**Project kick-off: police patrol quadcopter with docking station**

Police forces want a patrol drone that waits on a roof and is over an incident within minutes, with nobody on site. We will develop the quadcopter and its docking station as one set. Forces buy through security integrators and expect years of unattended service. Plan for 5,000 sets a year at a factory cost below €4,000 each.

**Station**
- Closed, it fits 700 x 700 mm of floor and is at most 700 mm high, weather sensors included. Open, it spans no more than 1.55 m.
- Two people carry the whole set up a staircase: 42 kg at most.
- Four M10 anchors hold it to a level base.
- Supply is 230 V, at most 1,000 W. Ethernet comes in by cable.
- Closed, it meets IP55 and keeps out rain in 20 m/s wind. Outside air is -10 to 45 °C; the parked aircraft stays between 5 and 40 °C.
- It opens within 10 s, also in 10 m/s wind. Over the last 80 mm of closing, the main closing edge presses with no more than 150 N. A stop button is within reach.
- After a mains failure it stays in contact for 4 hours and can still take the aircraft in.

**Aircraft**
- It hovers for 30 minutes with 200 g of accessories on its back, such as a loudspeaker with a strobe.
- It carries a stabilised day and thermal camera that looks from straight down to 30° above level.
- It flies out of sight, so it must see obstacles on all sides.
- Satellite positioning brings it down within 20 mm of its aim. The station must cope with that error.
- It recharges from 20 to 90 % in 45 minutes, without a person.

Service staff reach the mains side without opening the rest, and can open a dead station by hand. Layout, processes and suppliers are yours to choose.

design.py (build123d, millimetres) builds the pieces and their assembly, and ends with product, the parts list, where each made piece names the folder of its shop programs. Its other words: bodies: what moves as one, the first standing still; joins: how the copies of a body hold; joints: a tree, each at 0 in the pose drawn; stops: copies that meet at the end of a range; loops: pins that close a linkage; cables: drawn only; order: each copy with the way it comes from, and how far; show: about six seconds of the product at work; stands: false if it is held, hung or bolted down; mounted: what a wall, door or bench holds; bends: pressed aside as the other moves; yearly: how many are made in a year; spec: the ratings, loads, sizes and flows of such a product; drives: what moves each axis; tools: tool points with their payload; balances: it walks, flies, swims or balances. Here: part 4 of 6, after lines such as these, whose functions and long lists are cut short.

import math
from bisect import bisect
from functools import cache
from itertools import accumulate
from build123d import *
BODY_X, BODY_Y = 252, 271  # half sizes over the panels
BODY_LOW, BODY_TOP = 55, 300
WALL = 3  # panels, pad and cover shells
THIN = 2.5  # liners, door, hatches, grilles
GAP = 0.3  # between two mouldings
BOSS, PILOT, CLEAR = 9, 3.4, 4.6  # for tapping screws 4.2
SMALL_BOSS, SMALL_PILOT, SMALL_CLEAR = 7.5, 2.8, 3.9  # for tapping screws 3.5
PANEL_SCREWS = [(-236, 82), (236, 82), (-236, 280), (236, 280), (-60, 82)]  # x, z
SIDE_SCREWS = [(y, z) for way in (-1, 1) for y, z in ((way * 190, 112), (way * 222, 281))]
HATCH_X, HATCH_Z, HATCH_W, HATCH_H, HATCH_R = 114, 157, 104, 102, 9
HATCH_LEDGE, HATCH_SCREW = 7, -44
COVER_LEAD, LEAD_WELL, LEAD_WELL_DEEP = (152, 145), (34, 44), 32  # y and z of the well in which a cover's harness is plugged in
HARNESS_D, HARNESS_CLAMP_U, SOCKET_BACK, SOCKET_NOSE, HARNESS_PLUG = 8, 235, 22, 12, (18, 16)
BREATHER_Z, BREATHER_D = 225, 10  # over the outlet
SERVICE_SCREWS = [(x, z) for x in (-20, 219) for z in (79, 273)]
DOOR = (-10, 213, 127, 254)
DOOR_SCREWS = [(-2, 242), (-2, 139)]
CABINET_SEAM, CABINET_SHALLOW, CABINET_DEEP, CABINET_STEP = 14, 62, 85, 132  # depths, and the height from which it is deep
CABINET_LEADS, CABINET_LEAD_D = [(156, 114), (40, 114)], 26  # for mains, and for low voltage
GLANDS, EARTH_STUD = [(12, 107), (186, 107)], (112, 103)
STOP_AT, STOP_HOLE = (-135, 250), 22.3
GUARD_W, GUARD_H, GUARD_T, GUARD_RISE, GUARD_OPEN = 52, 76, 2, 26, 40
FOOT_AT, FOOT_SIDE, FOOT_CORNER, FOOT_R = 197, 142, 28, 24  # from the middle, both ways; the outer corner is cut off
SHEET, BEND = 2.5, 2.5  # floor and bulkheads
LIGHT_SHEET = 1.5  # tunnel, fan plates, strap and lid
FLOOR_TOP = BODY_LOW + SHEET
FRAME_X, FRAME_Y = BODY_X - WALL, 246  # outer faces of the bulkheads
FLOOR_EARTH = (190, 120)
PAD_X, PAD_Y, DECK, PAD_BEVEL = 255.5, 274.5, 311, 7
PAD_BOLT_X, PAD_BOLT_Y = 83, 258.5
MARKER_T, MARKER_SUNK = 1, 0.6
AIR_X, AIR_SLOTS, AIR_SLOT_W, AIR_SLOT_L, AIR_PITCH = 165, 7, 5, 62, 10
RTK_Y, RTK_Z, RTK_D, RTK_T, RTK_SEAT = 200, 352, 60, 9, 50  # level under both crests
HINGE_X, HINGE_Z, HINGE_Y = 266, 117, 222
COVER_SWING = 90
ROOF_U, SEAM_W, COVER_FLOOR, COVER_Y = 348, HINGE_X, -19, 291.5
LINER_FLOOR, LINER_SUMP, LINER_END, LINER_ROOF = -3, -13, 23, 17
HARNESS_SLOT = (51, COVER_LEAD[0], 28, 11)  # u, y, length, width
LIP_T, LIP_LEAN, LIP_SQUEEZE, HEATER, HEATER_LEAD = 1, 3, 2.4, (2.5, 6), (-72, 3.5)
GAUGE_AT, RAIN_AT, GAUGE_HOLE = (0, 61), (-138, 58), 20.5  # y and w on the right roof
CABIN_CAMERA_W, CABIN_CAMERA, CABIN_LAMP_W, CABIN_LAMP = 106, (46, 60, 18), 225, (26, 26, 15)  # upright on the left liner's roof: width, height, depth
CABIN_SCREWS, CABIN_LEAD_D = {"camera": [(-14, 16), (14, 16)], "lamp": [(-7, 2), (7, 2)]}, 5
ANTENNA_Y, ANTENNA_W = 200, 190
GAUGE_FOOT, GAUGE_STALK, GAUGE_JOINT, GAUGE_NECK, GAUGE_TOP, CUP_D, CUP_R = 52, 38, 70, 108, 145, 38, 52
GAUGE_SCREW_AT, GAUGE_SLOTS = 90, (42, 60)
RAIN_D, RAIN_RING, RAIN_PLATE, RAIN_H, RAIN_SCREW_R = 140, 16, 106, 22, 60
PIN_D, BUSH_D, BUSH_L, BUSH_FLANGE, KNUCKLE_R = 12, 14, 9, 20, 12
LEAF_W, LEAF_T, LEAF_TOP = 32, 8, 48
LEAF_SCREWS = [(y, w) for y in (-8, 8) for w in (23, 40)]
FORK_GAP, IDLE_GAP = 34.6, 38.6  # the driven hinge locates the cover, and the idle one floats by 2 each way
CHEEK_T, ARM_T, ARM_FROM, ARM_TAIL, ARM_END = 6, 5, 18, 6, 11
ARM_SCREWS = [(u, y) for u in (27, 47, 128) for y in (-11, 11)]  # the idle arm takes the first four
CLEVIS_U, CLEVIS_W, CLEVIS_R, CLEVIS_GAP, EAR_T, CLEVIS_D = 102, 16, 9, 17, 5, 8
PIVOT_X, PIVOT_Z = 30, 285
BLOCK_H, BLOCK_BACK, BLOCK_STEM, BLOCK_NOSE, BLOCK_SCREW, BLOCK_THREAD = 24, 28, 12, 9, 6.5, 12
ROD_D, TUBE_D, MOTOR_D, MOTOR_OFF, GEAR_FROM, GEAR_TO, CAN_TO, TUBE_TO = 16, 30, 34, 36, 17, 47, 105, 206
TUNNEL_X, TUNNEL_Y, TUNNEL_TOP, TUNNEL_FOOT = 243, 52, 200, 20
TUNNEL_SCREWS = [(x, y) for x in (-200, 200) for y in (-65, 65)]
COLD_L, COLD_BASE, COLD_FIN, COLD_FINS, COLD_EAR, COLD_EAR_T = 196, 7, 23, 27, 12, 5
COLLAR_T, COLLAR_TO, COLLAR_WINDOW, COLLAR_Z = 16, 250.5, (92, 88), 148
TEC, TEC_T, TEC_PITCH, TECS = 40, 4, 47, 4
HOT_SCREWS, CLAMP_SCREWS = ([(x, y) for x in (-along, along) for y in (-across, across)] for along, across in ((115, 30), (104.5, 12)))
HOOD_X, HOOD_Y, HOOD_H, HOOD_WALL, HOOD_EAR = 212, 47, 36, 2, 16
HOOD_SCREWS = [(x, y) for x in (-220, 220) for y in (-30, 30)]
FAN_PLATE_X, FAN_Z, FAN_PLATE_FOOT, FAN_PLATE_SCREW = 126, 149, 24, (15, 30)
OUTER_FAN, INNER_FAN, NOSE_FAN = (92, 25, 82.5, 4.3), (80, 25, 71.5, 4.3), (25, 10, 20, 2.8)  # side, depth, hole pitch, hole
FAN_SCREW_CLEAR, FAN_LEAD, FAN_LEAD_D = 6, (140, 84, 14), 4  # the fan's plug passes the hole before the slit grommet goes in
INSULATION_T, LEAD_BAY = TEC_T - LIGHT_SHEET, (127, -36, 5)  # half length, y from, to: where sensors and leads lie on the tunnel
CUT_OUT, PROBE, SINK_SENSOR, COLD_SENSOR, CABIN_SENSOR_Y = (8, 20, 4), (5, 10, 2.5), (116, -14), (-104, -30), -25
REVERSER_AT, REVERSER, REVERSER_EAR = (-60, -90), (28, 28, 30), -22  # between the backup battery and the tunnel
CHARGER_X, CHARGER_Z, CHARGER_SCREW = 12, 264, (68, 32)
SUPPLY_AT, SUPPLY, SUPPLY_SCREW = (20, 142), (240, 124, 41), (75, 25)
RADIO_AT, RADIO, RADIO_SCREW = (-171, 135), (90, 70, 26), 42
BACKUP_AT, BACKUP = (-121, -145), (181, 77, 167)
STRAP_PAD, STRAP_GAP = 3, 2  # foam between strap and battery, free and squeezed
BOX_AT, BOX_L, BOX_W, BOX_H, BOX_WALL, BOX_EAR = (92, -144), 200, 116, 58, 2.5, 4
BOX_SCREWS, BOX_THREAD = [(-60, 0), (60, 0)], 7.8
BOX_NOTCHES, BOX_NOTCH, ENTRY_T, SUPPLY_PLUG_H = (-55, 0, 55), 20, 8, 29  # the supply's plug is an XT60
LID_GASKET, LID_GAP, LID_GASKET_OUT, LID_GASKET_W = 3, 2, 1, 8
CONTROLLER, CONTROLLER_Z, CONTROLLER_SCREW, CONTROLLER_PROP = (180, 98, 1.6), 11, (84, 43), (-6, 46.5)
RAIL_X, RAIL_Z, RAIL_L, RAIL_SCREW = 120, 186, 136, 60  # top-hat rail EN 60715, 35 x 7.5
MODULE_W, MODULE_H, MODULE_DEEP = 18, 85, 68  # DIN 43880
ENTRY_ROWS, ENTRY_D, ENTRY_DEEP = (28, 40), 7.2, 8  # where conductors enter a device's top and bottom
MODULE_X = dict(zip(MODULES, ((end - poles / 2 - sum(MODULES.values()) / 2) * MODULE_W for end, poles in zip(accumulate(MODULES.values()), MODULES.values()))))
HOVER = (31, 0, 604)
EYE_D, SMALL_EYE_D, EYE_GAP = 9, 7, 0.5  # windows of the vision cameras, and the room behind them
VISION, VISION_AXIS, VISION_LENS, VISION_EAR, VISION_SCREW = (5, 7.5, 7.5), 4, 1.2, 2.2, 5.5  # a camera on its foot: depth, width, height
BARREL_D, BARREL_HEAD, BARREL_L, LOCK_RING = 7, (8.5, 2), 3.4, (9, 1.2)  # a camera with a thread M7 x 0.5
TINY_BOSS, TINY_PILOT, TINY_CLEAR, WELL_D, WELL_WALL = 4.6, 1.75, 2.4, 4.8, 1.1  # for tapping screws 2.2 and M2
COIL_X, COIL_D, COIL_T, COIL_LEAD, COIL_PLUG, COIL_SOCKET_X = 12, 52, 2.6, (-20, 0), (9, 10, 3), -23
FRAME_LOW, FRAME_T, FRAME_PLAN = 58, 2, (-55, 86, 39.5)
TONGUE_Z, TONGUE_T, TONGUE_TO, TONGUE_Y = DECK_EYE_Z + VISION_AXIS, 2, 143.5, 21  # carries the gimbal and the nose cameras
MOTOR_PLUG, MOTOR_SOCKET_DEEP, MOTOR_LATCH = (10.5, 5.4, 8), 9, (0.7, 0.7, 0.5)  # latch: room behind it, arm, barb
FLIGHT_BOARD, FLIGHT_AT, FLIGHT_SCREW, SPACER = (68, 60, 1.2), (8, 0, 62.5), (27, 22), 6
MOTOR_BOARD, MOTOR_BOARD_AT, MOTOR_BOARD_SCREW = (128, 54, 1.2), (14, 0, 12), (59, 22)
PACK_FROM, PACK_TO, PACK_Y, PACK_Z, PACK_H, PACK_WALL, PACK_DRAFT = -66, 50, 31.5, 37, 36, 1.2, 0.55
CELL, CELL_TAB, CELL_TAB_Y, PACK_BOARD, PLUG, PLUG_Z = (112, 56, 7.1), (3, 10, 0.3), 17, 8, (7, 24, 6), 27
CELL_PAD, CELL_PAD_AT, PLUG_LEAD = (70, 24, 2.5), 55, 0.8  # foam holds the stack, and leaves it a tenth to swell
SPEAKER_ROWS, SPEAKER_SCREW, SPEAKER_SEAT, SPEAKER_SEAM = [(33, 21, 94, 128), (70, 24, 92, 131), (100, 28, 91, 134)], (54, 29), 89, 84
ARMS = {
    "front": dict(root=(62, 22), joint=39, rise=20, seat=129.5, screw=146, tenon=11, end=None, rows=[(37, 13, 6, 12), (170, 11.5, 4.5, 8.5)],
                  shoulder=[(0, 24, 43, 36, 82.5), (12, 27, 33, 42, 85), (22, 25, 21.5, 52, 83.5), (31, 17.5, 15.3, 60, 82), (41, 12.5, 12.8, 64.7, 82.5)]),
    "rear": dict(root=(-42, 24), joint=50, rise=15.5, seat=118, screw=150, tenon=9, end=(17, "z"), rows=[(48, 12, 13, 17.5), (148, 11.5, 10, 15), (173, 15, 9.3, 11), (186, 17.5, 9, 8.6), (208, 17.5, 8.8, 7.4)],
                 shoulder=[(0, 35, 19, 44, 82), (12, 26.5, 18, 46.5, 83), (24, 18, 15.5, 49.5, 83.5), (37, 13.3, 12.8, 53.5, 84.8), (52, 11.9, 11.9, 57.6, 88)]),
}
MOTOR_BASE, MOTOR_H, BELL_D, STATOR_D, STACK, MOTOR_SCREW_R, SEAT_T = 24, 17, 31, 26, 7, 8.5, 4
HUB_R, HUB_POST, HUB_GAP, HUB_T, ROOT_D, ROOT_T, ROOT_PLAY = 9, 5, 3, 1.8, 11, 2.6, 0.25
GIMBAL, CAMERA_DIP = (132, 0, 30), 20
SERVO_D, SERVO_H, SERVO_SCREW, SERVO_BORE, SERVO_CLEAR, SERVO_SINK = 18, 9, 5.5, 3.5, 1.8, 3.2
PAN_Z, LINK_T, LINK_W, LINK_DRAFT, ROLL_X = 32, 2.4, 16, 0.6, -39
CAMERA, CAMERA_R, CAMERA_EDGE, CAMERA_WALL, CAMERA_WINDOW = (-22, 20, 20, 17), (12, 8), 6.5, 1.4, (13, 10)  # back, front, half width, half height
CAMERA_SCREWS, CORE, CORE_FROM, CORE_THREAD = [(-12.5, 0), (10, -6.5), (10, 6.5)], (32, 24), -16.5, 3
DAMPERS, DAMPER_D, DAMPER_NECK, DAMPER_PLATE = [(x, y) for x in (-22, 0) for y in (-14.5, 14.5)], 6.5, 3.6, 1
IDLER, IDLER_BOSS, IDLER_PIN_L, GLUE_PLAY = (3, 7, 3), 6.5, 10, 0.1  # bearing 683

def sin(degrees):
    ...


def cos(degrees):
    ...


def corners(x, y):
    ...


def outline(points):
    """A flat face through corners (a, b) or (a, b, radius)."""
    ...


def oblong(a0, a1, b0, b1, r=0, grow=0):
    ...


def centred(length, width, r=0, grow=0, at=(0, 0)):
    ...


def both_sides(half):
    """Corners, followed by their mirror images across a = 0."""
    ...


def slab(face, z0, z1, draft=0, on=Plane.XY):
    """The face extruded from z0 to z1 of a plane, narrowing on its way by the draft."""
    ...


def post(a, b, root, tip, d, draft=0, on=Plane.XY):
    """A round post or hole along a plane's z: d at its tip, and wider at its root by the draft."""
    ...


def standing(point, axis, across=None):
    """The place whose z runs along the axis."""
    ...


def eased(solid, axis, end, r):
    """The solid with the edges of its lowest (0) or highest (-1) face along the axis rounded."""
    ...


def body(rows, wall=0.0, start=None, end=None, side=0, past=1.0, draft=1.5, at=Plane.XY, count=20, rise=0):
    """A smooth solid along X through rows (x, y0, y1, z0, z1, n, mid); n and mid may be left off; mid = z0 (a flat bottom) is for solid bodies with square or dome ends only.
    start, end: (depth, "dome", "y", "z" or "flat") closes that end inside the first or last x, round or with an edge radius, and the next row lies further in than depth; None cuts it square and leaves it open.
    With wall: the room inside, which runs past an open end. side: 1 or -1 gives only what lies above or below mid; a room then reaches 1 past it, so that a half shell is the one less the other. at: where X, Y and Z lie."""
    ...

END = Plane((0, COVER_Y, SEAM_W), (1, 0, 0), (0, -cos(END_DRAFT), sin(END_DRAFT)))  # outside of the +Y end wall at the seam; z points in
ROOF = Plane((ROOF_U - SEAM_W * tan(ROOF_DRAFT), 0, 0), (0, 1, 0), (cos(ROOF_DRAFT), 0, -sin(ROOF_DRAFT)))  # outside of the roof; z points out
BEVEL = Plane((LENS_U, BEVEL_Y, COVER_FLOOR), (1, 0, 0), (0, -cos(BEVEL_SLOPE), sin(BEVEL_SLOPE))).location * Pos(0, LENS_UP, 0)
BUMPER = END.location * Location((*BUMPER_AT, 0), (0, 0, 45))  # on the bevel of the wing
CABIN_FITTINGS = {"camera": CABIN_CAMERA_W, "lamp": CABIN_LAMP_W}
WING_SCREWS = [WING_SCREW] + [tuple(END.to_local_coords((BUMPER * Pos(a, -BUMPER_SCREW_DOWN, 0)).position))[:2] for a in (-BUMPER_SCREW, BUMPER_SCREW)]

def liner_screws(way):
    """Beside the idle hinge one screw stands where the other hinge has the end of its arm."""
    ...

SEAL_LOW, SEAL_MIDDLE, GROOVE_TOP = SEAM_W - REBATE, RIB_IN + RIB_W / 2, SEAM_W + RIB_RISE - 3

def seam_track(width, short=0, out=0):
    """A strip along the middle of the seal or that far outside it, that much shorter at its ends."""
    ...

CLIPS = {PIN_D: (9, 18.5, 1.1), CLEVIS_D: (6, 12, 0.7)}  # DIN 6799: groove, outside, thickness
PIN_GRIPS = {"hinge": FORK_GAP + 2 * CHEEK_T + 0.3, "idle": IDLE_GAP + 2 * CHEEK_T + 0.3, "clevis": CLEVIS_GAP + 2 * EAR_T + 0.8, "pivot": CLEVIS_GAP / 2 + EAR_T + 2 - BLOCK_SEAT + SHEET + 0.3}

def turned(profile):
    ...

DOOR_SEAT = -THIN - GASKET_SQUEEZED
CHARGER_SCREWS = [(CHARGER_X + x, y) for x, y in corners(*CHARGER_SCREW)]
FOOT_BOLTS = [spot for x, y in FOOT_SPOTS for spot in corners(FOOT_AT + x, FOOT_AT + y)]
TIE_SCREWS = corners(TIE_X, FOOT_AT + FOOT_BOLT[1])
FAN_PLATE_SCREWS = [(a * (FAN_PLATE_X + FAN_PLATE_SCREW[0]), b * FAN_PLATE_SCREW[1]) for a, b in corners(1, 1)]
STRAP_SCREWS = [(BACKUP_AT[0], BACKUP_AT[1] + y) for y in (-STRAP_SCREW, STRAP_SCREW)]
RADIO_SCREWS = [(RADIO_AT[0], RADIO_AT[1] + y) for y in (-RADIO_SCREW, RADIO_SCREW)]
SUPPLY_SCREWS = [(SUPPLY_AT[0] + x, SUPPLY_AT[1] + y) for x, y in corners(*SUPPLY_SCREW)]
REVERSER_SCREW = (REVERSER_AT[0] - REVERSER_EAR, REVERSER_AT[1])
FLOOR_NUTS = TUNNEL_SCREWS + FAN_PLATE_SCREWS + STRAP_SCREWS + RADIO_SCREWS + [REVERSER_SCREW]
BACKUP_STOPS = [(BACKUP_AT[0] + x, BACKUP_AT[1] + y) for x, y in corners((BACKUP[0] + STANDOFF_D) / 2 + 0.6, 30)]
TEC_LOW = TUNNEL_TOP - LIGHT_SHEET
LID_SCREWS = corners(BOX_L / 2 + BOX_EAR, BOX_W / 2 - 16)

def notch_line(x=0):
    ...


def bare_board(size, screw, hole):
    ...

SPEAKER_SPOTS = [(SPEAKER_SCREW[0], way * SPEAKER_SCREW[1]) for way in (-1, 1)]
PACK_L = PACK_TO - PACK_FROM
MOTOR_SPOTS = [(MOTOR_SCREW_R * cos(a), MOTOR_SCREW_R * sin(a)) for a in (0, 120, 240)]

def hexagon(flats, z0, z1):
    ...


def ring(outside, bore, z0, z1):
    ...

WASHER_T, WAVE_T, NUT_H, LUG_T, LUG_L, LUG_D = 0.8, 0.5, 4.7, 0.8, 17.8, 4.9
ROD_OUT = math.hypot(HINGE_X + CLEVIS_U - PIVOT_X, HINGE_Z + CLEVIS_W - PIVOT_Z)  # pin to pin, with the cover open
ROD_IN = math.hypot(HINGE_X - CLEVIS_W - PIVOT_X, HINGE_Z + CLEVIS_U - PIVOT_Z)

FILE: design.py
@cache
def make_charger():
    """Carrier and inverter, under the coil's face at z = 0."""
    with BuildPart() as charger:
        extrude(centred(2 * CHARGER_SCREW[0] + 12, 2 * CHARGER_SCREW[1] + 20, 6), -2)
        extrude(centred(110, 70, 4), -18)
        add([post(x, y, 0, -2, SMALL_CLEAR) for x, y in corners(*CHARGER_SCREW)], mode=Mode.SUBTRACT)
    return charger.part


@cache
def make_power_supply():
    """Potted in a ribbed case, which gives its heat to the floor; the leads leave at its +x end."""
    length, width, high = SUPPLY
    with BuildPart() as supply:
        extrude(centred(length, width, 2), high)
        add([post(14 * k, high / 2, length / 2, length / 2 + 6, 10, on=Plane.YZ) for k in (-3, -2, 1)])
        add([slab(centred(length - 8, 6, at=(0, 9 * k)), high, high - 5) for k in range(-6, 7)] + [post(x, y, 0, 6, 4) for x, y in corners(*SUPPLY_SCREW)], mode=Mode.SUBTRACT)
    return supply.part


@cache
def make_radio():
    with BuildPart() as radio:
        extrude(centred(RADIO[0], RADIO[1], 4), RADIO[2])
        extrude(centred(20, 2 * RADIO_SCREW + 12, 4), 2.5)
        add([post(0, y, 0, 3, CLEAR) for y in (-RADIO_SCREW, RADIO_SCREW)] + [slab(centred(3, RADIO[1], at=(8 * k, 0)), RADIO[2], RADIO[2] - 5) for k in range(-4, 5)], mode=Mode.SUBTRACT)
    return radio.part


BACKUP_TABS = [(BACKUP[0] / 2 - 12, y) for y in (-30, 30)]


@cache
def make_backup_battery():
    with BuildPart() as battery:
        extrude(centred(BACKUP[0], BACKUP[1], 3), BACKUP[2])
        add([slab(centred(6.3, 0.8, at=tab), BACKUP[2], BACKUP[2] + 6) for tab in BACKUP_TABS])
    return battery.part


@cache
def make_rail():
    with BuildPart() as rail:
        side = [(13.5, 0), (13.5, 6.5), (17.5, 6.5), (17.5, 7.5), (12.5, 7.5), (12.5, 1)]
        add(slab(outline(side + [(-a, b) for a, b in side[::-1]]), -RAIL_L / 2, RAIL_L / 2, on=Plane.YZ))
        add([post(x, 0, 0, 1, SMALL_CLEAR) for x in (-RAIL_SCREW, RAIL_SCREW)], mode=Mode.SUBTRACT)
    return rail.part


@cache
def make_module(poles):
    """A device for the rail, whose floor is z = 0."""
    side = [(17.55, 7.5), (17.55, 6.45), (17, 6.45), (18, 3), (19, 3), (19, 20), (20.5, 20), (20.5, 3), (MODULE_H / 2, 3), (MODULE_H / 2, 48), (22.5, 48), (22.5, MODULE_DEEP)]
    half = poles * MODULE_W / 2 - 0.2
    with BuildPart() as module:
        add(slab(outline(side + [(-a, b) for a, b in side[::-1]]), -half, half, on=Plane.YZ))
        add(slab(centred(2 * half - 6, 8, 1), MODULE_DEEP, MODULE_DEEP + 5))
        add([post((k - (poles - 1) / 2) * MODULE_W, y, 48, 45, 7) for k in range(poles) for y in (-33, 33)], mode=Mode.SUBTRACT)
        add([post((k - (poles - 1) / 2) * MODULE_W, z, way * MODULE_H / 2, way * (MODULE_H / 2 - ENTRY_DEEP), ENTRY_D, on=Plane.XZ) for k in range(poles) for z in ENTRY_ROWS for way in (-1, 1)], mode=Mode.SUBTRACT)
    return module.part


@cache
def make_gland():
    with BuildPart() as gland:
        add([post(0, 0, 0, -9, 20), post(0, 0, 0, 1, 25), hexagon(25, 1, 6.5), post(0, 0, 6.5, 7.5, 21), hexagon(25, 7.5, 17), eased(post(0, 0, 17, 27, 24), Axis.Z, -1, 5)])
        Hole(6)
    return gland.part


@cache
def make_harness_socket():
    """Goes in from behind the panel, on which its collar bears at z = 0."""
    bore = HARNESS_PLUG[0] / 2 - 2
    return turned([(0, -SOCKET_BACK), (10, -SOCKET_BACK, 2), (10, -4), (13, -4), (13, 0), (10, 0), (10, SOCKET_NOSE), (bore + 0.5, SOCKET_NOSE), (bore, SOCKET_NOSE - 0.5), (bore, 2), (0, 2)])


@cache
def make_harness_plug():
    r, long = HARNESS_PLUG[0] / 2, HARNESS_PLUG[1]
    return turned([(0, -9), (r - 2.5, -9), (r - 1.99, -8.5), (r - 1.99, 0), (r, 0), (r, long - 6, 1), (HARNESS_D / 2 + 1, long), (0, long)])


@cache
def make_breather():
    r = (BREATHER_D - GLUE_PLAY) / 2
    return turned([(0, -2 * WALL), (r, -2 * WALL), (r, 0), (r + 1.5, 0), (r + 1.5, 1.5, 1), (0, 1.5)])


@cache
def make_tunnel_grommet():
    """The sheet's outer face lies on z = 0."""
    bore, neck, t = FAN_LEAD_D / 2, FAN_LEAD[2] / 2, LIGHT_SHEET
    return turned([(bore, t), (neck + 1.5, t, 0.6), (neck + 1.5, 0), (neck, 0), (neck, -t), (neck + 1.5, -t), (neck + 1.5, -2 * t, 0.6), (bore, -2 * t)])


@cache
def make_reverser():
    with BuildPart() as relay:
        extrude(centred(*REVERSER[:2], 2), REVERSER[2])
        extrude(oblong(-7, 7, REVERSER_EAR - 7, 0, 3), LIGHT_SHEET)
        add(post(0, REVERSER_EAR, 0, LIGHT_SHEET, CLEAR), mode=Mode.SUBTRACT)
    return relay.part


@cache
def make_entry_seal():
    """In a notch of the controller box, about the middle of its wall; the leads lie in slits, which close round them."""
    with BuildPart() as seal:
        add(slab(offset(outline(notch_line()), 1, mode=Mode.PRIVATE).face(), -ENTRY_T / 2, ENTRY_T / 2, on=Plane.XZ))
        add(slab(centred(2 * BOX_NOTCH, 2 * ENTRY_T), BOX_H, BOX_H + 3), mode=Mode.SUBTRACT)
    return seal.part


@cache
def make_cabinet_seal():
    """In a lead hole of the cabinet, about the middle of its wall."""
    return turned([(0, -ENTRY_T / 2), (CABINET_LEAD_D / 2 + 1, -ENTRY_T / 2), (CABINET_LEAD_D / 2 + 1, ENTRY_T / 2), (0, ENTRY_T / 2)])


@cache
def make_harness_clamp():
    """The cable lies along x."""
    with BuildPart() as clamp:
        extrude(centred(19, 19, 2), 1)
        add(slab(centred(8, HARNESS_D + 2), 1, HARNESS_D + 2))
        add(post(0, HARNESS_D / 2 + 1.1, -4, 4, HARNESS_D, on=Plane.YZ), mode=Mode.SUBTRACT)
    return clamp.part


@cache
def make_seam_heater():
    with BuildPart() as heater:
        add(slab(seam_track(HEATER[0], 5), GROOVE_TOP - HEATER[1], GROOVE_TOP))
    return heater.part


STOP_RISE, STOP_TRAVEL = 39, 5


@cache
def make_stop_body():
    with BuildPart() as stop:
        add([eased(post(0, 0, 0, 11, 29.5), Axis.Z, -1, 1.2), post(0, 0, 0, -13, 22)])
        add(post(0, 0, 11, 5.2, 18.3), mode=Mode.SUBTRACT)
    return stop.part


@cache
def make_stop_head():
    return turned([(0, 10.2), (9, 10.2), (9, 20), (20, 20, 1.5), (20, STOP_RISE, 9.5), (0, STOP_RISE)])


@cache
def make_stop_contacts():
    with BuildPart() as contacts:
        add([slab(centred(29.5, 29.5, 2), -13, -19)] + [slab(centred(9.7, 38, at=(x, 0)), -19, -47) for x in (-5, 5)])
    return contacts.part


def spigot():
    return post(0, 0, 0, -11, 20)


@cache
def make_gauge_stalk():
    with BuildPart() as stalk:
        add(turned([(0, 0), (GAUGE_FOOT / 2, 0), (GAUGE_FOOT / 2, 9, 2), (GAUGE_STALK / 2, 13), *[(GAUGE_STALK / 2 - deep, GAUGE_JOINT + z) for deep, z in ((0, 0), (1, 0), (1, 1.5), (0, 1.5))], (GAUGE_STALK / 2, GAUGE_NECK - 10, 4), (11, GAUGE_NECK - 4), (11, GAUGE_NECK), (3, GAUGE_NECK), (3, GAUGE_NECK + 20), (0, GAUGE_NECK + 20)]))
        add(spigot())
        with PolarLocations(0, 4, 45):
            add(post(0, GAUGE_SCREW_AT, GAUGE_STALK / 2, GAUGE_STALK / 2 - 2, 5, on=Plane.YZ), mode=Mode.SUBTRACT)
        add([slab(centred(12, 3, 1.4, at=(z, 0)), GAUGE_STALK / 2, GAUGE_STALK / 2 - 1.5, on=Plane.ZX) for z in GAUGE_SLOTS], mode=Mode.SUBTRACT)
    return stalk.part


@cache
def make_gauge_cups():
    level = (GAUGE_NECK + GAUGE_TOP) / 2 - 1
    with BuildPart() as rotor:
        add(eased(post(0, 0, GAUGE_NECK + 0.5, GAUGE_TOP - 3, 26), Axis.Z, -1, 8))
        with Locations((0, 0, level)), PolarLocations(0, 3, 10):
            add(post(2.5, 0, 0, CUP_R - CUP_D / 2 + 1.5, 5, on=Plane.YZ))
            add(Pos(CUP_R, 0, 0) * Solid.make_sphere(CUP_D / 2, Plane.ZX, 0, 90))
            add(Pos(CUP_R, 0, 0) * Solid.make_sphere(CUP_D / 2 - 1.5, Plane.ZX, 0, 90), mode=Mode.SUBTRACT)
        add(post(0, 0, GAUGE_NECK, GAUGE_NECK + 20.2, 6.05), mode=Mode.SUBTRACT)
    return rotor.part


@cache
def make_rain_gauge():
    """A domed plate in a screwed ring."""
    seam = [(RAIN_PLATE / 2 + out, RAIN_RING + up) for out, up in ((1.5, 0), (1.5, -2), (0, -2), (0, 2))]
    with BuildPart() as gauge:
        add(turned([(0, 0), (RAIN_D / 2, 0), (RAIN_D / 2 - 3, RAIN_RING, 3), *seam, (20, RAIN_H, 100), (0, RAIN_H)]))
        with PolarLocations(RAIN_SCREW_R, 4, 45):
            add(post(0, 0, RAIN_RING, RAIN_RING - 3, 7), mode=Mode.SUBTRACT)
            add(eased(post(0, 0, RAIN_RING - 3, RAIN_RING - 1, 5.6), Axis.Z, -1, 1))
        add(spigot())
    return gauge.part


def cabin_pilots(name):
    return [post(a, b, 0, 8, SMALL_PILOT) for a, b in CABIN_SCREWS[name]]

@cache
def make_cabin_camera():
    """Its back lies on z = 0, and y runs toward the seam."""
    width, high, deep = CABIN_CAMERA
    with BuildPart() as camera:
        add(eased(slab(centred(width, high, 7), 0, deep, 5), Axis.Z, -1, 2.5))
        add([post(0, 8, deep, deep + 1.5, 22), eased(post(0, 8, deep, deep + 5, 15), Axis.Z, -1, 4)])
        add(cabin_pilots("camera"), mode=Mode.SUBTRACT)
    return camera.part


@cache
def make_cabin_lamp():
    """A head with its lens, on a stem that tapers down to the camera."""
    (width, high, deep), foot = CABIN_LAMP, CABIN_CAMERA_W + CABIN_CAMERA[1] / 2 + GAP - CABIN_LAMP_W
    with BuildPart() as lamp:
        add(eased(slab(centred(width, high, 4), 0, deep, 5), Axis.Z, -1, 2))
        loft([Plane.XZ.offset(-y) * outline(both_sides([(half, 0), (half - 1.5, z, 1.5)])) for y, half, z in ((foot, 6, 3.5), (0, width / 2 - 3, deep - 2))])
        add(eased(post(0, 0, deep, deep + 2, 14), Axis.Z, -1, 1.5))
        add(cabin_pilots("lamp"), mode=Mode.SUBTRACT)
    return lamp.part


# ---------------------------------------------------------------- bought units of the aircraft

MOTOR_FLOOR, MOTOR_TUBE, MOTOR_BEARING, BELL_T = 4, 11, (4, 9, 4), 3.6  # bearing 684
MOTOR_BEARINGS = (0.5, MOTOR_H - BELL_T - 0.4 - MOTOR_BEARING[2])


@cache
def make_motor_base():
    with BuildPart() as base:
        add([post(0, 0, 0, MOTOR_FLOOR, MOTOR_BASE), post(0, 0, 0, MOTOR_H - BELL_T - 0.4, MOTOR_TUBE)])
        Hole(MOTOR_BEARING[1] / 2 - 0.6)
        add([post(0, 0, z - 0.5 * (z < 1), z + MOTOR_BEARING[2], MOTOR_BEARING[1]) for z in MOTOR_BEARINGS] + [post(x, y, 0, MOTOR_FLOOR, 2) for x, y in MOTOR_SPOTS], mode=Mode.SUBTRACT)
    return base.part


@cache
def make_motor_windings():
    with BuildPart() as windings:
        with BuildSketch(Plane.XY.offset(MOTOR_FLOOR + 1.4)):
            Circle(STATOR_D / 2)
            with PolarLocations(STATOR_D / 2 - 2, 12):
                Rectangle(6, 1, mode=Mode.SUBTRACT)
            Circle(MOTOR_TUBE / 2, mode=Mode.SUBTRACT)
        extrude(amount=STACK)
    return windings.part


@cache
def make_motor_bell():
    r, magnets, shaft, under = BELL_D / 2, STATOR_D / 2 + 0.3, MOTOR_BEARING[0] / 2 - 0.01, MOTOR_H - BELL_T
    with BuildPart() as bell:
        add(turned([(0, 0.3), (shaft, 0.3), (shaft, under), (magnets, under), (magnets, MOTOR_FLOOR + 0.6), (r, MOTOR_FLOOR + 0.6), (r, MOTOR_H - 1), (r - 1, MOTOR_H), (0, MOTOR_H)]))
        add([post(x, 0, MOTOR_H, under, 2) for x in (-HUB_R, HUB_R)] + [post(9.5 * cos(a), 9.5 * sin(a), MOTOR_H, under, 5.5) for a in (60, 120, 240, 300)], mode=Mode.SUBTRACT)
    return bell.part


SERVO_THREAD = 3.5


@cache
def make_servo_stator():
    """A gimbal motor's fixed half, with its seat on z = 0."""
    with BuildPart() as stator:
        add([post(0, 0, 0, SERVO_THREAD, SERVO_D), post(0, 0, 0, SERVO_H - 1, 8)])
        add([post(0, 0, 0, SERVO_H, SERVO_BORE)] + [post(x, 0, 0, SERVO_THREAD, 1.6) for x in (-SERVO_SCREW, SERVO_SCREW)], mode=Mode.SUBTRACT)
    return stator.part


@cache
def make_servo_rotor():
    with BuildPart() as rotor:
        add(ring(SERVO_D, SERVO_BORE, SERVO_THREAD + 0.2, SERVO_H))
        add([post(0, 0, 0, SERVO_H - 0.95, 8.05)] + [post(x, 0, SERVO_H, SERVO_H - SERVO_THREAD, 1.6) for x in (-SERVO_SCREW, SERVO_SCREW)], mode=Mode.SUBTRACT)
    return rotor.part


@cache
def make_damper():
    """Its lower neck stands on z = 0."""
    neck, ball, head = DAMPER_NECK / 2 - 0.1, DAMPER_D / 2, DAMPER_NECK / 2 + 0.6
    high = TONGUE_Z - GIMBAL[2] - PAN_Z - SERVO_H
    return turned([(0.8, -1.2), (neck, -1.2), (head, 0), (neck, 0), (neck, DAMPER_PLATE), (ball, DAMPER_PLATE, 1), (ball, high, 1), (neck, high), (neck, high + TONGUE_T), (head, high + TONGUE_T), (neck, high + TONGUE_T + 1.2), (0.8, high + TONGUE_T + 1.2)])


@cache
def make_motor_socket():
    """Snaps into the airframe from below, whose underside is z = 0."""
    (long, wide, _), (room, arm, barb), low = MOTOR_PLUG, MOTOR_LATCH, -MOTOR_SOCKET_DEEP
    inner = long / 2 + room
    latch = [(0, low), (inner + arm, low), (inner + arm, -1), (inner + arm + 1, -1), (inner + arm + 1, 0), (inner + arm, 0), (inner + arm, FRAME_T), (inner + arm + barb + 0.15, FRAME_T), (inner + 0.4, FRAME_T + 1.6), (inner, FRAME_T + 1.6), (inner, low + 1), (0, low + 1)]
    with BuildPart() as socket:
        add(slab(centred(long, wide), low, FRAME_T))
        add([slab(outline([(way * x, z) for x, z in latch]), -1.5, 1.5, on=Plane.XZ) for way in (-1, 1)])
        add(slab(centred(long - 2, wide - 2, 1), FRAME_T, FRAME_T - 6), mode=Mode.SUBTRACT)
    return socket.part


@cache
def make_motor_plug():
    long, wide, high = MOTOR_PLUG
    with BuildPart() as plug:
        extrude(centred(long, wide, 1), high)
        add(eased(slab(centred(long - 2, wide - 2, 1, 0.01), 0, -5.5), Axis.Z, 0, 0.5))
    return plug.part


@cache
def make_receiver():
    """Coil on its ferrite, with the rectifier and the socket behind it."""
    with BuildPart() as receiver:
        add(ring(COIL_D, 16, 0, COIL_T))
        extrude(oblong(COIL_SOCKET_X - COIL_X, -COIL_D / 4, -COIL_PLUG[1] / 2 - 1, COIL_PLUG[1] / 2 + 1), COIL_T)
        add(slab(oblong(COIL_SOCKET_X - COIL_X, COIL_SOCKET_X - COIL_X + 4, -3.5, 3.5), 0.6, 2), mode=Mode.SUBTRACT)
    return receiver.part


@cache
def make_coil_plug():
    long, wide, high = COIL_PLUG
    with BuildPart() as plug:
        extrude(oblong(-long, 0, -wide / 2, wide / 2), high)
        add(slab(oblong(0, 3.8, -3.51, 3.51), 0.59, 2.01))
    return plug.part


@cache
def make_wire_bush():
    seat, bore = (SERVO_BORE - GLUE_PLAY) / 2, SERVO_BORE / 2 - 0.25
    return turned([(bore, 0), (seat, 0), (seat, DAMPER_PLATE), (seat + 0.8, DAMPER_PLATE), (seat + 0.8, DAMPER_PLATE + 0.4), (bore, DAMPER_PLATE + 0.4)])


@cache
def make_camera_core():
    """Wide-angle, tele and thermal cameras in one metal frame, behind one window; z runs along the line of sight."""
    face = CAMERA[1] - 0.6
    with BuildPart() as core:
        add(slab(centred(*CORE, 3), CORE_FROM, CAMERA[1] - 3))
        add(slab(centred(2 * CAMERA_WINDOW[0], 2 * CAMERA_WINDOW[1], 3, -0.3), 0, face))
        add([Pos(x, y, 0) * ring(d, d - 1.6, face, face + 0.8) for x, y, d in ((-6, 3.5, 10), (6, 3.5, 10), (0, -5.2, 7.5))])
        add([post(y, z, way * CORE[0] / 2, way * (CORE[0] / 2 - CORE_THREAD), 2, on=Plane.YZ) for z, y in CAMERA_SCREWS for way in (-1, 1)], mode=Mode.SUBTRACT)
    return core.part


@cache
def make_vision_camera():
    """It stands on z = 0 and looks along x."""
    deep, wide, high = VISION
    with BuildPart() as camera:
        extrude(centred(deep, wide), high)
        extrude(centred(deep - 1, 2 * VISION_SCREW + 4, 1.5), VISION_EAR)
        add(eased(post(0, VISION_AXIS, 0, deep / 2 + VISION_LENS, SMALL_EYE_D - 1, on=Plane.YZ), Axis.X, -1, 0.8))
        add([post(0, y, 0, VISION_EAR, SERVO_CLEAR) for y in (-VISION_SCREW, VISION_SCREW)], mode=Mode.SUBTRACT)
    return camera.part


@cache
def make_barrel_camera():
    """Its head bears on z = 0."""
    r, (head, high) = BARREL_D / 2, BARREL_HEAD
    return turned([(0, -BARREL_L), (r, -BARREL_L), (r, 0), (head / 2, 0), (head / 2, high, 1.4), (0, high)])


@cache
def make_lock_ring():
    with BuildPart() as nut:
        add(ring(LOCK_RING[0], BARREL_D, 0, LOCK_RING[1]))
        add(slab(centred(LOCK_RING[0] + 1, 1), LOCK_RING[1] - 0.4, LOCK_RING[1]), mode=Mode.SUBTRACT)
    return nut.part


@cache
def make_window(d, t):
    return post(0, 0, 0, t, d - 0.08)


@cache
def make_eye(d, length):
    """A lamp for a round seat, with its face 0.6 above z = 0."""
    r = d / 2 - 0.04
    return turned([(0, 0.6 - length), (r, 0.6 - length), (r, 0.6, 0.5), (0, 0.6)])


@cache
def make_compute_module():
    with BuildPart() as module:
        add(bare_board(FLIGHT_BOARD, FLIGHT_SCREW, 2.2))
        extrude(centred(46, 36, 2), 4)
        add([slab(centred(46, 1.2, at=(0, 4 * k)), 4, 10) for k in range(-4, 5)])
    return module.part


@cache
def make_cell():
    """Its tabs point along +x."""
    reach, wide, t = CELL_TAB
    with BuildPart() as cell:
        extrude(centred(*CELL[:2]), CELL[2])
        add([slab(centred(reach, wide, at=((CELL[0] + reach) / 2, y)), (CELL[2] - t) / 2, (CELL[2] + t) / 2) for y in (-CELL_TAB_Y, CELL_TAB_Y)])
    return cell.part


@cache
def make_pack_electronics():
    """Protection board and plug, in the battery's frame."""
    with BuildPart() as board:
        add([slab(centred(CELL[1], 4 * CELL[2] - 1, 1), PACK_L - PACK_BOARD, PACK_L - PACK_WALL), eased(slab(centred(PLUG[1], PLUG[2], 1, at=(0, PLUG_Z - PACK_Z)), PACK_L - 2, PACK_L + PLUG[0]), Axis.Z, -1, PLUG_LEAD)])
    return board.part


@cache
def make_pack_socket():
    with BuildPart() as socket:
        add(slab(oblong(PACK_TO + 0.5, PACK_TO + 11, -PLUG[1] / 2 - 2, PLUG[1] / 2 + 2, 1), MOTOR_BOARD_AT[2] + MOTOR_BOARD[2], PLUG_Z + PLUG[2] / 2 + 1.5))
        add(slab(centred(PLUG[1], PLUG[2], 1, 0.15, (0, PLUG_Z)), PACK_TO, PACK_TO + PLUG[0] + 0.5, on=Plane.YZ), mode=Mode.SUBTRACT)
        add(slab(centred(PLUG[1], PLUG[2], 1, 0.15 + PLUG_LEAD, (0, PLUG_Z)), PACK_TO + 0.5, PACK_TO + 0.5 + 2 * PLUG_LEAD, 30, Plane.YZ), mode=Mode.SUBTRACT)
    return socket.part


SPEAKER_EAR = 1.6


@cache
def make_loudspeaker():
    x, y = SPEAKER_SCREW
    with BuildPart() as speaker:
        add(body([(a, -half, half, low, high, 5) for a, half, low, high in SPEAKER_ROWS]))
        add(slab(centred(100, 300), SPEAKER_SEAM, SPEAKER_SEAM + 0.8, on=Plane.YZ).cut(body([(a, -half, half, low, high, 5) for a, half, low, high in SPEAKER_ROWS], 0.5)), mode=Mode.SUBTRACT)
        add([slab(centred(14, 2 * y + 8, 4, at=(x, 0)), SPEAKER_SEAT, SPEAKER_SEAT + SPEAKER_EAR), slab(centred(26, 26, 4, at=(x + 4, 0)), SPEAKER_SEAT, SPEAKER_SEAT + 8)])
        add([post(*spot, SPEAKER_SEAT, SPEAKER_SEAT + SPEAKER_EAR, TINY_CLEAR) for spot in SPEAKER_SPOTS], mode=Mode.SUBTRACT)
    return speaker.part


@cache
def make_speaker_face(end):
    """The strobe's lens on the rear end (0), or the slotted grille on the front (-1)."""
    x, half, low, high = SPEAKER_ROWS[end]
    with BuildPart() as face:
        add(slab(oblong(-half, half, low, high, 13, -2), x, x + (3 if end else -3), 15, Plane.YZ))
        if end:
            add([slab(centred(2 * half - 22, 2, at=(0, (low + high) / 2 + 5 * k)), x + 1, x + 4, on=Plane.YZ) for k in range(-2, 3)], mode=Mode.SUBTRACT)
    return face.part


# ---------------------------------------------------------------- where every copy goes, in the order of assembly

PLACES, BODIES, JOINS, JOINTS = {}, {"station": []}, [], []
UP, DOWN, FLIP = (0, 0, 1), (0, 0, -1), Rot(180, 0, 0)
SIDES = {1: "right", -1: "left"}


def numbers(vector):
    return [round(v, 4) + 0 for v in Vector(vector)]


def way_of(place, way=UP):
    return numbers((place * Pos(*way)).position - place.position)


def copies(name, link, *places):
    """Gives a piece more copies on that link, and returns their names."""
    names = [f"{name}-{len(PLACES.setdefault(name, [])) + k + 1}" for k in range(len(places))]
    PLACES[name] += places
    BODIES.setdefault(link, []).extend(names)
    return names


def step(names, way, travel):
    return {"put": names, "from": numbers(way), "travel": travel}


def put(name, link, places, way=UP, travel=40, to=None, by=None):
    """The steps that bring copies in, each along a direction of its own place, and join them to another copy."""
    places, ways = places if isinstance(places, list) else [places], {}
    for copy, place in zip(copies(name, link, *places), places):
        ways.setdefault(tuple(way_of(place, way)), []).append(copy)
        JOINS.extend([[copy, to, by]] if by else [])
    return [step(names, direction, travel) for direction, names in ways.items()]


def last(name):
    return f"{name}-{len(PLACES[name])}"


def spots(place, points, z=0, turn=Location()):
    return [place * Pos(x, y, z) * turn for x, y in points]


def group(name, steps, way, travel):
    return [{"group": name, "steps": steps}, step([f"@{name}"], way, travel)]


def joint(name, kind, on, moves, place, way=UP, **more):
    JOINTS.append({"name": name, "type": kind, "on": on, "moves": moves, "at": numbers(place.position), "axis": way_of(place, way), **more})


def facing(way, distance, z=0):
    """A body face, with x and y as seen from outside."""
    return standing(Vector(way) * distance + Vector(0, 0, z), way, Vector(UP).cross(Vector(way)))


def both_ends(place, keep=-1):
    """A place and its mirror image across the cover; a handed piece keeps its x."""
    flip, plane = lambda v: Vector(v.X, -v.Y, v.Z), Plane(place)
    return [place, standing(flip(plane.origin), flip(plane.z_dir), flip(plane.x_dir) * keep)]


HOME, FRONT, REAR = Location(), facing((0, -1, 0), BODY_Y), facing((0, 1, 0), BODY_Y)
BULKHEADS = {way: facing((0, way, 0), FRAME_Y) for way in (-1, 1)}
FLANKS = {way: facing((way, 0, 0), BODY_X) for way in SIDES}
LEAD_SOCKETS = {way: FLANKS[way] * Pos(way * COVER_LEAD[0], COVER_LEAD[1], -LEAD_WELL_DEEP - WALL) for way in SIDES}
COVERS = {way: Location((way * HINGE_X, 0, HINGE_Z), (0, 0, 90 - 90 * way)) for way in SIDES}
SHUT_COVER = COVERS[1] * Rot(0, -COVER_SWING, 0)
PIVOTS = {way: Vector(way * PIVOT_X, -HINGE_Y, PIVOT_Z) for way in SIDES}
CLEVISES = {way: Vector(way * (HINGE_X + CLEVIS_U), -HINGE_Y, HINGE_Z + CLEVIS_W) for way in SIDES}
ACTUATORS = {way: standing(PIVOTS[way], CLEVISES[way] - PIVOTS[way], (CLEVISES[way] - PIVOTS[way]).cross(Vector(0, way, 0))) for way in SIDES}
FLOOR, AIRCRAFT = Pos(0, 0, FLOOR_TOP), Pos(*HOVER)


def fit_fan(size, name, link, place, way):
    joint(name, "hinge", link, name, place)
    return [step(copies(f"{size} fan frame", link, place) + copies(f"{size} fan rotor", name, place), way, 40)]


def fit_pin(name, link, place, d, grip):
    """A headed pin whose head bears at the place, and its clip."""
    groove = place * Pos(0, 0, -grip - CLIPS[d][2] - 0.03)
    return put(name, link, place, UP, 60) + put(f"Clip {CLIPS[d][0]}", link, groove, (-1, 0, 0), 20)


# Machine screws are bought with a patch of thread lock, for which the standard names have no word

def fit_frame():
    steps = put("Floor", "station", Pos(0, 0, BODY_LOW))
    for thread, points in ((4, FLOOR_NUTS), (5, [FLOOR_EARTH, *TIE_SCREWS])):
        steps += put(f"Clinch nut M{thread}", "station", spots(HOME, points, BODY_LOW, FLIP), to="Floor-1", by="press")
    steps += put("Battery stop", "station", spots(HOME, BACKUP_STOPS, BODY_LOW), DOWN, to="Floor-1", by="press")
    steps += put("Base bracket", "station", [Rot(0, 0, 90 * k) * Pos(FOOT_AT, FOOT_AT) for k in range(4)], DOWN)
    for way, name in ((-1, "Front bulkhead"), (1, "Rear bulkhead")):
        parts = put(name, "station", BULKHEADS[way])
        parts += put("Clinch nut M5", "station", spots(HOME, [(x, way * PAD_BOLT_Y) for x in (-PAD_BOLT_X, PAD_BOLT_X)], BODY_TOP, FLIP), to=last(name), by="press")
        for side in SIDES:
            parts += put("Clinch nut M4", "station", [standing((side * (FRAME_X - SHEET), y, z), (-side, 0, 0)) for y, z in SIDE_SCREWS if y * way > 0], UP, 20, last(name), "press")
            leaf = standing((side * HINGE_X, way * HINGE_Y, HINGE_Z), (0, -side, 0), (side, 0, 0))
            parts += put("Hinge bracket", "station", leaf, (1, 0, 0))
            parts += put("Hinge bush", "station", [leaf * turn * Pos(0, 0, LEAF_W / 2) for turn in (HOME, FLIP)], to=last("Hinge bracket"), by="press")
            parts += put("Button screw M5x10", "station", [standing((side * (FRAME_X - SHEET), way * HINGE_Y + y, HINGE_Z + w), (-side, 0, 0)) for y, w in LEAF_SCREWS])
        if way < 0:
            parts += put("Pivot block", "station", [Location(PIVOTS[side], (0, 90 - 90 * side, 0)) for side in SIDES], (0, 1, 0))
            parts += put("Button screw M5x12", "station", spots(BULKHEADS[way] * Pos(0, PIVOT_Z), corners(PIVOT_X - BLOCK_BACK + BLOCK_STEM / 2, BLOCK_SCREW)))
        steps += group(name.lower(), parts, UP, 100)
    steps += put("Cap screw M6x16", "station", spots(FLOOR, FOOT_BOLTS[:4], SHEET) + spots(FLOOR, FOOT_BOLTS[4:]), UP, 260)
    steps += put("Button screw M5x10", "station", spots(FLOOR, TIE_SCREWS, SHEET), UP, 20)
    for way, side in SIDES.items():
        place, case, rod = ACTUATORS[way], f"{side} actuator", f"{side} rod"
        unit = copies("Actuator housing", case, place) + copies("Actuator motor", case, place) + copies("Actuator rod", rod, place * Pos(0, 0, ROD_OUT))
        steps.append({"put": unit, "path": [numbers(Vector(way_of(place)) * 22), [0, 70, 0], [0, 0, 220]]})
        steps += fit_pin("Pivot pin", "station", standing((way * PIVOT_X, -FRAME_Y, PIVOT_Z), (0, -1, 0), DOWN), CLEVIS_D, PIN_GRIPS["pivot"])
        joint(f"{side} cover", "hinge", "station", f"{side} cover", COVERS[way], (0, -1, 0), range=[0, COVER_SWING])
        joint(case, "hinge", "station", case, place, (0, 1, 0), range=[-5, 15])
        joint(rod, "slide", case, rod, place * Pos(0, 0, TUBE_TO), range=[round(ROD_IN - ROD_OUT - 1), 1])
    return steps


def fit_panels():
    steps = put("Front panel", "station", FRONT)
    rear, stop = put("Rear panel", "station", REAR), REAR * Pos(-STOP_AT[0], STOP_AT[1], GUARD_T)
    rear += put("Stop guard", "station", stop * Pos(0, 0, -GUARD_T))
    rear.append(step(copies("Stop button", "station", stop) + copies("Stop button head", "stop button", stop), way_of(stop), 40))
    rear += put("Stop button nut", "station", stop * Pos(0, 0, -GUARD_T - WALL) * FLIP) + put("Stop button contacts", "station", stop, DOWN)
    joint("stop button", "slide", "station", "stop button", stop, DOWN, range=[0, STOP_TRAVEL])
    steps += group("rear panel", rear, (0, 1, 0), 80)
    for way, place in BULKHEADS.items():
        steps.append({"put": copies("Screw 4.2x13", "station", *spots(place, [(-way * x, z) for x, z in PANEL_SCREWS], -SHEET, FLIP)), "path": [[0, -way * 90, 0], [0, 0, 260]]})
    return steps


HOT_PROBE, COLD_PROBE = Pos(-SINK_SENSOR[0], SINK_SENSOR[1], TUNNEL_TOP), Pos(*COLD_SENSOR, TEC_LOW + TEC_T + COLD_EAR_T)
CABIN_SENSOR = Pos(-AIR_X, CABIN_SENSOR_Y, TUNNEL_TOP + INSULATION_T)  # in the air that returns from the cabin


def fit_cooler():
    steps, pitch = put("Air guide", "station", FLOOR, UP, 260, "Floor-1", "glue"), OUTER_FAN[2] / 2
    for way in SIDES:
        plate = facing((way, 0, 0), FAN_PLATE_X, FLOOR_TOP)
        hub = plate * Pos(0, FAN_Z - FLOOR_TOP)
        steps += put("Fan plate", "station", plate, (0, 1, 0), 60)
        steps += put("Button screw M4x6", "station", spots(FLOOR, [s for s in FAN_PLATE_SCREWS if s[0] * way > 0], LIGHT_SHEET))
        steps += fit_fan("Outer", f"{SIDES[way]} outer fan", "station", hub * (Pos(0, 0, LIGHT_SHEET + OUTER_FAN[1]) * FLIP if way > 0 else Pos(0, 0, LIGHT_SHEET)), (way, 0, 0))
        steps += put("Screw 5.5x9.5", "station", spots(hub, [(-pitch, -pitch), (pitch, pitch)], 0, FLIP))
    top, pitch = Pos(0, 0, TUNNEL_TOP), INNER_FAN[2] / 2
    parts = put("Hot sink", "station", Pos(0, 0, TEC_LOW) * FLIP) + put("Tunnel half", "station", [HOME, Rot(0, 0, 180)], (0, -1, 0), 80)
    parts += put("Button screw M4x8", "station", spots(top, HOT_SCREWS))
    for k, turn in enumerate((HOME, Rot(0, 0, 180)), 1):
        parts += put("Tunnel grommet", "station", turn * standing((FAN_LEAD[0], -TUNNEL_Y - LIGHT_SHEET, FAN_LEAD[1]), (0, -1, 0)), UP, 20, f"Tunnel half-{k}", "snap")
        parts += put("Vent collar", "station", turn * facing((1, 0, 0), COLLAR_TO - COLLAR_T), UP, 20, f"Tunnel half-{k}", "glue")
    parts += put("Cooling module", "station", spots(HOME, [((k - (TECS - 1) / 2) * TEC_PITCH, 0) for k in range(TECS)], TEC_LOW))
    parts += put("Duct insulation", "station", top, to="Tunnel half-1", by="glue")
    parts += put("Thermal cut-out", "station", top * Pos(*SINK_SENSOR), to="Tunnel half-1", by="glue") + put("Thermistor", "station", HOT_PROBE, to="Tunnel half-1", by="glue")
    parts += put("Cabin sensor", "station", CABIN_SENSOR, to="Duct insulation-1", by="glue")
    parts += put("Cold sink", "station", Pos(0, 0, TEC_LOW + TEC_T)) + put("Thermistor", "station", COLD_PROBE, to="Cold sink-1", by="glue")
    for name, z in (("Nylon washer", 0), ("Wave washer", WASHER_T), ("Cap screw M4x16", WASHER_T + WAVE_T)):
        parts += put(name, "station", spots(HOME, CLAMP_SCREWS, TEC_LOW + TEC_T + COLD_EAR_T + z))
    hood = put("Cold air hood", "station", top)
    for way in SIDES:
        hub = top * Pos(way * AIR_X, 0, HOOD_H)
        hood += fit_fan("Inner", f"{SIDES[way]} inner fan", "station", hub * (Pos(0, 0, INNER_FAN[1]) * FLIP if way > 0 else HOME), UP)  # the right one blows up into the cabin, and the left one draws down
        hood += put("Screw 5.5x9.5", "station", spots(hub, [(-pitch, -pitch), (pitch, pitch)], -HOOD_WALL, FLIP))
        hood += put("Fan gasket", "station", hub * Pos(0, 0, INNER_FAN[1]), to=last("Inner fan frame"), by="glue")
    parts += group("hood", hood, UP, 50) + put("Screw 3.5x9.5", "station", spots(top, HOOD_SCREWS, HOOD_WALL), UP, 70)
    return steps + group("cooler", parts, UP, 260) + put("Button screw M4x6", "station", spots(FLOOR, TUNNEL_SCREWS, LIGHT_SHEET), UP, 260)


BOX, FUSE = FLOOR * Pos(*BOX_AT), FLOOR * Pos(*BACKUP_AT, BACKUP[2] + STRAP_GAP + LIGHT_SHEET)
FLOOR_LUG, STUD = FLOOR * Pos(*FLOOR_EARTH) * Rot(0, 0, 180), standing((EARTH_STUD[0], BODY_Y - THIN, EARTH_STUD[1]), (0, -1, 0), (1, 0, 0))
STUD_LUGS = [STUD * Pos(0, 0, NUT_H + k * LUG_T) * Rot(0, 0, turn) for k, turn in enumerate((20, 75))]


def fit_electrics():
    steps = put("Power supply", "station", FLOOR * Pos(*SUPPLY_AT), UP, 260) + put("Button screw M4x8", "station", spots(HOME, SUPPLY_SCREWS, BODY_LOW, FLIP), UP, 70)
    steps += put("Radio module", "station", FLOOR * Pos(*RADIO_AT), UP, 260) + put("Button screw M4x8", "station", spots(FLOOR, RADIO_SCREWS, 2.5), UP, 260)
    steps += put("Backup battery", "station", FLOOR * Pos(*BACKUP_AT), UP, 260)
    steps += put("Battery pad", "station", FLOOR * Pos(*BACKUP_AT, BACKUP[2]), UP, 160, "Backup battery-1", "glue")
    steps += put("Battery strap", "station", FLOOR * Pos(*BACKUP_AT), UP, 260)
    steps += put("Button screw M4x6", "station", spots(FLOOR, STRAP_SCREWS, LIGHT_SHEET), UP, 260) + put("Fuse holder", "station", FUSE, UP, 160, "Battery strap-1", "glue")
    steps += put("Ring terminal", "station", FLOOR_LUG, UP, 260) + put("Button screw M5x6", "station", FLOOR_LUG * Pos(0, 0, LUG_T), UP, 260)
    steps += put("Reversing relay", "station", FLOOR * Pos(*REVERSER_AT) * Rot(0, 0, 90), UP, 260) + put("Button screw M4x6", "station", FLOOR * Pos(*REVERSER_SCREW, LIGHT_SHEET), UP, 260)
    steps += put("Controller box", "station", BOX, UP, 260) + put("Screw 4.2x9.5", "station", spots(BOX, BOX_SCREWS, -SHEET, FLIP), UP, 70)
    steps += put("Entry seal", "station", spots(BOX, [(x, (BOX_W - BOX_WALL) / 2) for x in BOX_NOTCHES]), UP, 220, "Controller box-1", "glue")
    return steps + put("Controller board", "station", BOX * Pos(0, 0, CONTROLLER_Z), UP, 260) + put("Screw 3.5x9.5", "station", spots(BOX, corners(*CONTROLLER_SCREW), CONTROLLER_Z + CONTROLLER[2]), UP, 260)


def fit_lid():
    lid = put("Controller lid", "station", BOX * Pos(0, 0, BOX_H + LID_GAP)) + put("Lid gasket", "station", BOX * Pos(0, 0, BOX_H + LID_GAP - LID_GASKET), DOWN, 20, "Controller lid-1", "glue")
    return group("lid", lid, UP, 220) + put("Screw 3.5x9.5", "station", spots(BOX, LID_SCREWS, BOX_H + LID_GAP + LIGHT_SHEET), UP, 220)


RAIL = REAR * Pos(-RAIL_X, RAIL_Z, -CABINET_DEEP)

def fit_cladding():
    steps, seen = [], lambda points: [(-x, z) for x, z in points]
    for way, panel, vent_cover in ((1, "Right panel", "Outlet grille"), (-1, "Left panel", "Inlet grille")):
        parts = put(panel, "station", FLANKS[way]) + put(vent_cover, "station", FLANKS[way], DOWN, to=last(panel), by="weld")
        parts += put("Harness socket", "station", LEAD_SOCKETS[way], DOWN) + put("Locknut M20", "station", LEAD_SOCKETS[way] * Pos(0, 0, WALL))
        if way > 0:
            parts += put("Breather", "station", FLANKS[way] * Pos(0, BREATHER_Z), UP, 20, last(panel), "glue")
        steps += group(panel.lower(), parts, (way, 0, 0), 140) + put("Button screw M4x8", "station", spots(FLANKS[way], SIDE_SCREWS))
    hatches = spots(FRONT, [(x, HATCH_Z) for x in (-HATCH_X, HATCH_X)])
    steps += put("Hatch", "station", hatches) + put("Screw 3.5x9.5", "station", [place * Pos(0, HATCH_SCREW) for place in hatches])
    box = put("Service box", "station", REAR) + put("Door gasket", "station", REAR * Pos(0, 0, DOOR_SEAT), to="Service box-1", by="glue")
    box += put("Cable gland", "station", spots(REAR, seen(GLANDS))) + put("Locknut M20", "station", spots(REAR, seen(GLANDS), -THIN, FLIP))
    stud = put("Earth stud", "station", STUD_LUGS[-1] * Pos(0, 0, LUG_T))
    for name, place in (("Ring terminal", STUD_LUGS[1]), ("Ring terminal", STUD_LUGS[0]), ("Earth nut", STUD)):
        stud += put(name, "station", place, DOWN)
    box += group("earth stud", stud, (0, -1, 0), 40)
    for z in (0, NUT_H):  # the site's earth lead goes between these two
        box += put("Earth nut", "station", spots(REAR, seen([EARTH_STUD]), z))
    box += put("Cabinet", "station", REAR, DOWN, 40, "Service box-1", "weld") + put("Cabinet seal", "station", spots(REAR, seen(CABINET_LEADS), -CABINET_SHALLOW - THIN / 2), DOWN, 40, "Cabinet-1", "glue")
    box += put("Mounting rail", "station", RAIL, UP, 100) + put("Screw 3.5x9.5", "station", spots(RAIL, [(-RAIL_SCREW, 0), (RAIL_SCREW, 0)], 1), UP, 100)
    for name, x in MODULE_X.items():
        box += put(name, "station", RAIL * Pos(x, 0), UP, 100, "Mounting rail-1", "snap")
    steps += group("service box", box, (0, 1, 0), 110) + put("Screw 3.5x9.5", "station", spots(REAR, seen(SERVICE_SCREWS)))
    hook = REAR * Pos(-DOOR[1], DOOR[2], -0.5)
    steps.append({"put": copies("Service door", "station", REAR), "turn": {"at": numbers(hook.position), "axis": list(DOWN), "angle": 15}, "path": [[-3.9, 1, 0], [0, 40, 0]]})
    steps += put("Screw 3.5x9.5", "station", spots(REAR, seen(DOOR_SCREWS)))
    pad, charger = put("Landing pad", "station", HOME), Pos(CHARGER_X, 0, CHARGER_Z)
    pad.append(step(copies("Charger", "station", charger) + copies("Charger coil", "station", charger), DOWN, 40))
    pad += put("Screw 3.5x9.5", "station", spots(HOME, CHARGER_SCREWS, CHARGER_Z - 2, FLIP))
    pad += put("Station RTK antenna", "station", spots(HOME, [(0, -RTK_Y), (0, RTK_Y)], RTK_Z - RTK_T), DOWN, 110, "Landing pad-1", "glue")
    for turn, way, z in ((HOME, UP, 0), (Rot(0, 0, 180), UP, 0), (FLIP, DOWN, MARKER_T), (Rot(0, 180, 0), DOWN, MARKER_T)):
        pad += put("Corner marker", "station", Pos(0, 0, DECK - MARKER_SUNK + z) * turn, way, 70, "Landing pad-1", "glue")
    for turn in (HOME, Rot(0, 0, 180)):
        pad += put("Rim seal", "station", turn, UP, 70, "Landing pad-1", "glue")
    # The lid and the pad go on last, when all leads are plugged in; the charger has a plug in its lead.
    return steps + fit_lid() + group("pad", pad, UP, 100) + put("Pad bolt", "station", spots(HOME, corners(PAD_BOLT_X, PAD_BOLT_Y), DECK), UP, 70)


def fit_cover(way):
    link, at = f"{SIDES[way]} cover", COVERS[way]
    roof, shell, lining = at * ROOF.location, *(("Gauge shell", "Gauge liner") if way > 0 else ("Cover shell", "Cover liner"))
    steps = put(shell, link, at)
    bevels = [at * place for place in both_ends(BEVEL)]
    steps += put("Signal lens", link, bevels, DOWN, 20, last(shell), "glue") + put("Signal lamp", link, [place * Pos(0, 0, WALL) for place in bevels], UP, 20, last(shell), "glue")
    steps += put("Link antenna", link, spots(roof, [(-ANTENNA_Y, ANTENNA_W), (ANTENNA_Y, ANTENNA_W)], -WALL, FLIP), UP, 20, last(shell), "glue")
    steps += put("Harness clamp", link, at * Pos(HARNESS_CLAMP_U, way * HARNESS_SLOT[1], COVER_FLOOR + WALL), UP, 290, last(shell), "glue")
    if way > 0:
        gauge = roof * Pos(*GAUGE_AT)
        steps.append(step(copies("Wind gauge", link, gauge) + copies("Wind cups", "wind cups", gauge), way_of(gauge), 30))
        steps += put("Rain gauge", link, roof * Pos(*RAIN_AT)) + put("Locknut M20", link, spots(roof, [GAUGE_AT, RAIN_AT], -WALL, FLIP), UP, 20)
        joint("wind cups", "hinge", link, "wind cups", gauge)
    liner = put(lining, link, at, to=last(shell), by="glue")
    for name, end in zip(("Wing panel", "Other wing panel"), both_ends(END.location, 1)):
        liner += put(name, link, at * end, DOWN)
    liner += put("Blade bumper", link, [at * place * Pos(0, 0, LINER_END) for place in both_ends(BUMPER)])
    heads = [END.location * Pos(a, b, LINER_END + THIN * (k > 0)) for k, (a, b) in enumerate(WING_SCREWS)]
    liner += put("Screw 3.5x13", link, [at * place for head in heads for place in both_ends(head)])
    if way < 0:
        for name, w in CABIN_FITTINGS.items():
            liner += put(f"Cabin {name}", link, roof * Pos(0, w, -LINER_ROOF) * Rot(0, 180, 0)) + put("Screw 3.5x9.5", link, spots(roof * Pos(0, w), CABIN_SCREWS[name], THIN - LINER_ROOF))
        liner += group("seal", put("Seam seal", link, at, to=last("Cover liner"), by="glue") + put("Seam heater", link, at, DOWN, 40, "Seam seal-1", "glue"), UP, 40)
    steps += group(f"{SIDES[way]} liner", liner, UP, 290) + put("Screw 4.2x13", link, spots(at, liner_screws(way), LINER_FLOOR), UP, 280)
    for name, y, screws in (("Drive arm", -way * HINGE_Y, ARM_SCREWS), ("Hinge arm", way * HINGE_Y, ARM_SCREWS[:4])):
        steps += put(name, link, at * Pos(0, y), UP, 280) + put("Screw 4.2x16", link, spots(at * Pos(0, y), screws, LINER_FLOOR + ARM_T), UP, 280)
    steps = group(link, steps, (way, 0, 0), 140)
    for side, pin, gap, grip in ((-1, "Hinge pin", FORK_GAP, "hinge"), (1, "Long hinge pin", IDLE_GAP, "idle")):
        steps += fit_pin(pin, link, standing((way * HINGE_X, side * (HINGE_Y - gap / 2 - CHEEK_T), HINGE_Z), (0, -side, 0), DOWN), PIN_D, PIN_GRIPS[grip])
    steps += put("Harness plug", "station", LEAD_SOCKETS[way] * Pos(0, 0, SOCKET_NOSE), UP, 40, f"Harness socket-{(3 - way) // 2}", "press")
    return steps + fit_pin("Clevis pin", link, standing(CLEVISES[way] + Vector(0, PIN_GRIPS["clevis"] / 2 - 0.2, 0), (0, 1, 0), DOWN), CLEVIS_D, PIN_GRIPS["clevis"])


ROTORS = {f"{kind} {name} rotor": (kind, side) for kind in ARMS for side, name in ((1, "left"), (-1, "right"))}
